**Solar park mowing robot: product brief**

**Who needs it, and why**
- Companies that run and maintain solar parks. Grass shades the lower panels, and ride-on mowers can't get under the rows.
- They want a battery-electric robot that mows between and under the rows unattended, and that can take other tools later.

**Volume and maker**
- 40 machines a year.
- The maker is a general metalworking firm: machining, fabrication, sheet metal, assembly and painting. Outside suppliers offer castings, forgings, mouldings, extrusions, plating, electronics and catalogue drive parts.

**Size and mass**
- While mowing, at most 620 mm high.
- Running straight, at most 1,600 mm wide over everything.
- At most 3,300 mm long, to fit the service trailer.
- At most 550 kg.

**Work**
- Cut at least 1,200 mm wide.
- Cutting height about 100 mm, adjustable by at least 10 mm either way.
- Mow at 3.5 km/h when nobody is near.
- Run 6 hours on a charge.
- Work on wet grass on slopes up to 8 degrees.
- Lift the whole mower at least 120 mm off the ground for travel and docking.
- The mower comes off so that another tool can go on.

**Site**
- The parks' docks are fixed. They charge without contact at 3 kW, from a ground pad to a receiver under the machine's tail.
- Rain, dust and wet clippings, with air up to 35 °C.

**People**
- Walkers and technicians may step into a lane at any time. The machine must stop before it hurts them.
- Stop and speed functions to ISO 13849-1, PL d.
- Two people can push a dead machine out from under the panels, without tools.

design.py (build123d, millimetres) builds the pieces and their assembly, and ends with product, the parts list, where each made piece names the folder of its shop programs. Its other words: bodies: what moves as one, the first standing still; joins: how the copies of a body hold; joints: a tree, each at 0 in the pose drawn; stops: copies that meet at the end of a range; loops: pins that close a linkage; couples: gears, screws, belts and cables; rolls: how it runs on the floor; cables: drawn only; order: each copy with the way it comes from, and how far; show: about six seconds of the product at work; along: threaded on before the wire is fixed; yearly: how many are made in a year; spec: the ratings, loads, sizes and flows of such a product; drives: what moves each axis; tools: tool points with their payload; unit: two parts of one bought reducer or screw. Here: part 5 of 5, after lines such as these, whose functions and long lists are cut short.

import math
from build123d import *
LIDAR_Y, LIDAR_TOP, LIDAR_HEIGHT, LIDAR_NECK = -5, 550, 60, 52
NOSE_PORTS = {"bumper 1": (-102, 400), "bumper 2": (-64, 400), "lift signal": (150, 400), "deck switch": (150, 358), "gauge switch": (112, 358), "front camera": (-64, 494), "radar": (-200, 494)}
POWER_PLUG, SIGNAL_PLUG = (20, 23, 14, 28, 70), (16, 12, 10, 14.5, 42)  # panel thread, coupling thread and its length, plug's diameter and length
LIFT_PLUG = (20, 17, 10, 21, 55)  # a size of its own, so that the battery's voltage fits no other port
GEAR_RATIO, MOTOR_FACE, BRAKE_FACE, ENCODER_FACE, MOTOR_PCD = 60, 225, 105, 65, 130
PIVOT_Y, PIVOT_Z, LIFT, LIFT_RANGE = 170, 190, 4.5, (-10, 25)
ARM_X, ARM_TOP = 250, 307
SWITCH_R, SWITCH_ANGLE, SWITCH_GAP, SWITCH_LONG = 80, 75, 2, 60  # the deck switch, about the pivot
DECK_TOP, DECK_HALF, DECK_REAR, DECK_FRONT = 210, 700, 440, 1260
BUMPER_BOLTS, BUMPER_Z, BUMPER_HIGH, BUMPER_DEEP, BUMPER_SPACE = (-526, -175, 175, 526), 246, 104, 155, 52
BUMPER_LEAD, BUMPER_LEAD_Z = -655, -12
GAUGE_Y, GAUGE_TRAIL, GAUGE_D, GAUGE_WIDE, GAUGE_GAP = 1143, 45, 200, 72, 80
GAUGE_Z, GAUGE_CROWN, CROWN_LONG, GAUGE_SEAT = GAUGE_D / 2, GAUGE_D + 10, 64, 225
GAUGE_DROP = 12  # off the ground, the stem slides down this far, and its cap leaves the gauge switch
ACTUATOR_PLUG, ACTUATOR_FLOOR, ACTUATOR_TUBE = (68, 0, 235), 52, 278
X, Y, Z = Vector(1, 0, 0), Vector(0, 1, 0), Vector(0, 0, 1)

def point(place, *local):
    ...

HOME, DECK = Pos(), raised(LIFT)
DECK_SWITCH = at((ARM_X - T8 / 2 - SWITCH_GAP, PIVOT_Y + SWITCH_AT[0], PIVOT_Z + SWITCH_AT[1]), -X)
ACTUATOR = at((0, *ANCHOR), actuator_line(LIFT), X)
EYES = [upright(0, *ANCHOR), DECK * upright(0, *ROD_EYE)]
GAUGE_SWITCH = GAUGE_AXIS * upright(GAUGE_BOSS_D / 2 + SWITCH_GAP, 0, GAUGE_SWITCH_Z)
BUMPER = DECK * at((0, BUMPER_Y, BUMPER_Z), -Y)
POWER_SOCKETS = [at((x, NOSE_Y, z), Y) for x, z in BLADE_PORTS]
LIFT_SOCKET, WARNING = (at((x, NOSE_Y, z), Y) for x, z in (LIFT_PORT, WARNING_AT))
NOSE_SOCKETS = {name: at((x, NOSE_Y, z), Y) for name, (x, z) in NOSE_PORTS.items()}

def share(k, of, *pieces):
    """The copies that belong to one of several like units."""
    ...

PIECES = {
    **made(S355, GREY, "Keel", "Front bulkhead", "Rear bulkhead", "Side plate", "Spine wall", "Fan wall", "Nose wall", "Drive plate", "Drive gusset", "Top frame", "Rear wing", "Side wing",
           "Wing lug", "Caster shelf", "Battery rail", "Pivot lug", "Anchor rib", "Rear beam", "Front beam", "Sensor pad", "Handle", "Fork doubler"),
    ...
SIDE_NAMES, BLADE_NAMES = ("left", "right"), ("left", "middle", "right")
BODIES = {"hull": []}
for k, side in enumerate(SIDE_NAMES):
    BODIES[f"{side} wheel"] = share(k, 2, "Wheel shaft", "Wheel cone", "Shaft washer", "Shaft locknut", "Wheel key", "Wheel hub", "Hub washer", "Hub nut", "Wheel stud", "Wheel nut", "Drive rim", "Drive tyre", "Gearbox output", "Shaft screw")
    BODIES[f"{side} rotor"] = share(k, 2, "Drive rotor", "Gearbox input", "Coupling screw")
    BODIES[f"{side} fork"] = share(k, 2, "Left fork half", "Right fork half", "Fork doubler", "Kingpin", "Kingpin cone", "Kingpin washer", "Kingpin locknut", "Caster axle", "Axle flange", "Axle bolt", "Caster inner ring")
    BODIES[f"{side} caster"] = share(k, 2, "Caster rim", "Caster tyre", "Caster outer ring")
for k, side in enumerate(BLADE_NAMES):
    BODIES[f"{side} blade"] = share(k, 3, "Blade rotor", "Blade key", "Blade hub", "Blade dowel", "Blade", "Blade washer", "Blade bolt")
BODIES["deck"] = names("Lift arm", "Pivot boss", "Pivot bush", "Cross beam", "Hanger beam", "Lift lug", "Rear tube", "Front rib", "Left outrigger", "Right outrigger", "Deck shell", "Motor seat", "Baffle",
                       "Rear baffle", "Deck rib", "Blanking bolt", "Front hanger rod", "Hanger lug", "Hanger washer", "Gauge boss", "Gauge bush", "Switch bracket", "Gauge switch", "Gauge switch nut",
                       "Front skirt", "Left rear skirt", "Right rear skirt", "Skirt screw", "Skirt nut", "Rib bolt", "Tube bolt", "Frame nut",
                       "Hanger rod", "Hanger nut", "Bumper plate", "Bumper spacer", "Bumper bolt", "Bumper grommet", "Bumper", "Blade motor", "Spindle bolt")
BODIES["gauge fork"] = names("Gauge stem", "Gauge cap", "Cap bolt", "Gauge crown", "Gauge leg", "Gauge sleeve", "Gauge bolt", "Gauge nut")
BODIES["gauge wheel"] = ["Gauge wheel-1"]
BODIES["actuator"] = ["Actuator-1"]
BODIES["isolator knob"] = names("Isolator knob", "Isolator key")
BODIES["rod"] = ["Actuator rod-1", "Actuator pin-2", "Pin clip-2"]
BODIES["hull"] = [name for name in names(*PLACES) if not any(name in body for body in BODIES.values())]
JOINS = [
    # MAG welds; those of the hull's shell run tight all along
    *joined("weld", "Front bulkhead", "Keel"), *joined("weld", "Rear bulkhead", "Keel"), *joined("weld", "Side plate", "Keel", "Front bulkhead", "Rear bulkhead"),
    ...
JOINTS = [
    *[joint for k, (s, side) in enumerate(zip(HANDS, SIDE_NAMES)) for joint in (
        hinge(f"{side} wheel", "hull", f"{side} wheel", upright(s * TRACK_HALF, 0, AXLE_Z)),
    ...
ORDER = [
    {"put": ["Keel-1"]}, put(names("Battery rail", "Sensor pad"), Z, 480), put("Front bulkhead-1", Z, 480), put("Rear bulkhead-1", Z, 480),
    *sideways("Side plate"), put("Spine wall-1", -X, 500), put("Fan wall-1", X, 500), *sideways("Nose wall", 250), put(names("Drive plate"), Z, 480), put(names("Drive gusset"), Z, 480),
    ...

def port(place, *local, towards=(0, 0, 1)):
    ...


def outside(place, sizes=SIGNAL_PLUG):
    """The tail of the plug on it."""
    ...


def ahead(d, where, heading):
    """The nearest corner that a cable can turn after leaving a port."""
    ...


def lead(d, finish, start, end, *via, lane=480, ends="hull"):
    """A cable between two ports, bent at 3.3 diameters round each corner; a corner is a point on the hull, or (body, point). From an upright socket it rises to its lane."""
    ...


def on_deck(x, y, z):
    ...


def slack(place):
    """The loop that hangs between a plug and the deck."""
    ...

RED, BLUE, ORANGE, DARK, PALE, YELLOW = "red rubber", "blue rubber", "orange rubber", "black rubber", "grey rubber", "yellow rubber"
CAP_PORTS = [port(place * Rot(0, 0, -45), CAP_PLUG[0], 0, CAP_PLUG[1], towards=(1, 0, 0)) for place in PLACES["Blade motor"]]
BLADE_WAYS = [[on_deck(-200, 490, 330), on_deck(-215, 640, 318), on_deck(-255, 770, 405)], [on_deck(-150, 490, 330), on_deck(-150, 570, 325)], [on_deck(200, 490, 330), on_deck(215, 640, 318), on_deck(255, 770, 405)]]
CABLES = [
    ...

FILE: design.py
    # and to the tool
    lead(4, YELLOW, outside(NOSE_SOCKETS["gauge switch"]), port(GAUGE_SWITCH, 0, 0, SWITCH_LONG), (NOSE_PORTS["gauge switch"][0], 215, 300), slack(NOSE_SOCKETS["gauge switch"]), on_deck(120, 490, 320),
         *[on_deck(ARM_X - 7, y, ARM_TOP - 20) for y in (680, 1050)], on_deck(ARM_X - 30, GAUGE_Y, 266), on_deck(140, GAUGE_Y, 266), ends="deck"),
    lead(4, YELLOW, outside(NOSE_SOCKETS["deck switch"]), port(DECK_SWITCH, 0, 0, SWITCH_LONG), (NOSE_PORTS["deck switch"][0], 215, 310)),
    *[lead(11, DARK, outside(place, POWER_PLUG), CAP_PORTS[k], slack(place), *BLADE_WAYS[k], ends="deck") for k, place in enumerate(POWER_SOCKETS)],
    *[lead(5, DARK, outside(place), port(BUMPER, BUMPER_LEAD + e, BUMPER_LEAD_Z, 0), slack(place), on_deck(-100 + e, 490, 330), on_deck(e - ARM_X, 690, ARM_TOP + 4), on_deck(e - ARM_X, 1000, ARM_TOP + 4),
           on_deck(e - ARM_X - 22, 1050, ARM_TOP + 4), on_deck(-290 + e, 1150 - e, DECK_TOP + 5), on_deck(BUMPER_LEAD + e, 1170 - e, DECK_TOP + 8), on_deck(BUMPER_LEAD + e, 1230, BUMPER_Z + BUMPER_LEAD_Z), ends="deck")
      for place, e in ((NOSE_SOCKETS["bumper 1"], -3), (NOSE_SOCKETS["bumper 2"], 3))],
    *[lead(d, finish, start, end, (start[0].X, 290, 320), ("actuator", ahead(d, *end) + X * (start[0].X - end[0].X)), ends="actuator")
      for d, finish, start, e in ((7, ORANGE, outside(LIFT_SOCKET, LIFT_PLUG), -8), (5, DARK, outside(NOSE_SOCKETS["lift signal"]), 8))
      for end in [port(ACTUATOR, ACTUATOR_PLUG[0] + e, *ACTUATOR_PLUG[1:])]],
]

product = {
    "name": "Solar park mowing robot",
    "yearly": 40,
    "pieces": PIECES,
    "bodies": BODIES,
    "joins": JOINS,
    "joints": JOINTS,
    "loops": [{"between": ["rod", "deck"], "at": EYES[1].position, "axis": X}],
    "stops": [{"joint": "gauge.slide", "at": 0, "between": ["Gauge cap-1", "Gauge bush-2"]}, {"joint": "gauge.slide", "at": GAUGE_DROP, "between": ["Gauge stem-1", "Gauge bush-1"]}],
    "couples": [{"follows": f"{side} rotor", "drive": f"{side} wheel", "ratio": GEAR_RATIO, "between": share(k, 2, "Gearbox input", "Gearbox output"), "unit": True} for k, side in enumerate(SIDE_NAMES)],
    "drives": [
        # 3.8 Nm at the motor, 7.5 at its peak, through 60:1 at 90 per cent
        *[{"joint": f"{side} wheel", "by": share(k, 2, "Drive motor", "Drive rotor"), "rated": 205, "peak": 400, "speed": 300, "brake": True} for k, side in enumerate(SIDE_NAMES)],
        *[{"joint": f"{side} blade", "by": share(k, 3, "Blade motor", "Blade rotor"), "rated": 3.2, "peak": 5, "speed": 18000} for k, side in enumerate(BLADE_NAMES)],
        {"joint": "lift", "by": ["Actuator-1", "Actuator rod-1"], "rated": 2000, "peak": 2000, "speed": 2.3, "brake": True},
    ],
    "tools": [{"on": "Deck shell-1", "at": point(DECK, 0, (DECK_REAR + DECK_FRONT) / 2, DECK_TOP), "payload_kg": 20}],  # wet grass on the deck, an estimate
    "rolls": {"along": Y, "wheels": [[f"{side} {joint}", f"{tyre}-{k + 1}"] for k, side in enumerate(SIDE_NAMES) for joint, tyre in (("wheel", "Drive tyre"), ("caster", "Caster tyre"))]},
    "cables": CABLES,
    "order": ORDER,
    "show": [
        {"move": {"lift": -LIFT, "gauge.slide": GAUGE_DROP}, "seconds": 0.8},
        {"move": {"roll": 900, **{f"{side} blade": -2160 for side in BLADE_NAMES}, "gauge wheel": -math.degrees(900 / GAUGE_Z)}, "seconds": 2.4, "steady": True},
        {"move": {"roll": 600, "left swivel": 180, "right swivel": 180, "gauge.turn": 180}, "seconds": 1},
        {"move": {"roll": 0, "lift": 18, "gauge.slide": 0}, "seconds": 1.6},
        {"move": {"lift": 0, "left swivel": 0, "right swivel": 0, "gauge.turn": 0}, "seconds": 1.2},
    ],
    "spec": {"grams": 440000, "size": [2 * DECK_HALF, None, LIDAR_TOP], "volts": 56, "watts": 2380, "run_hours": 6},
}
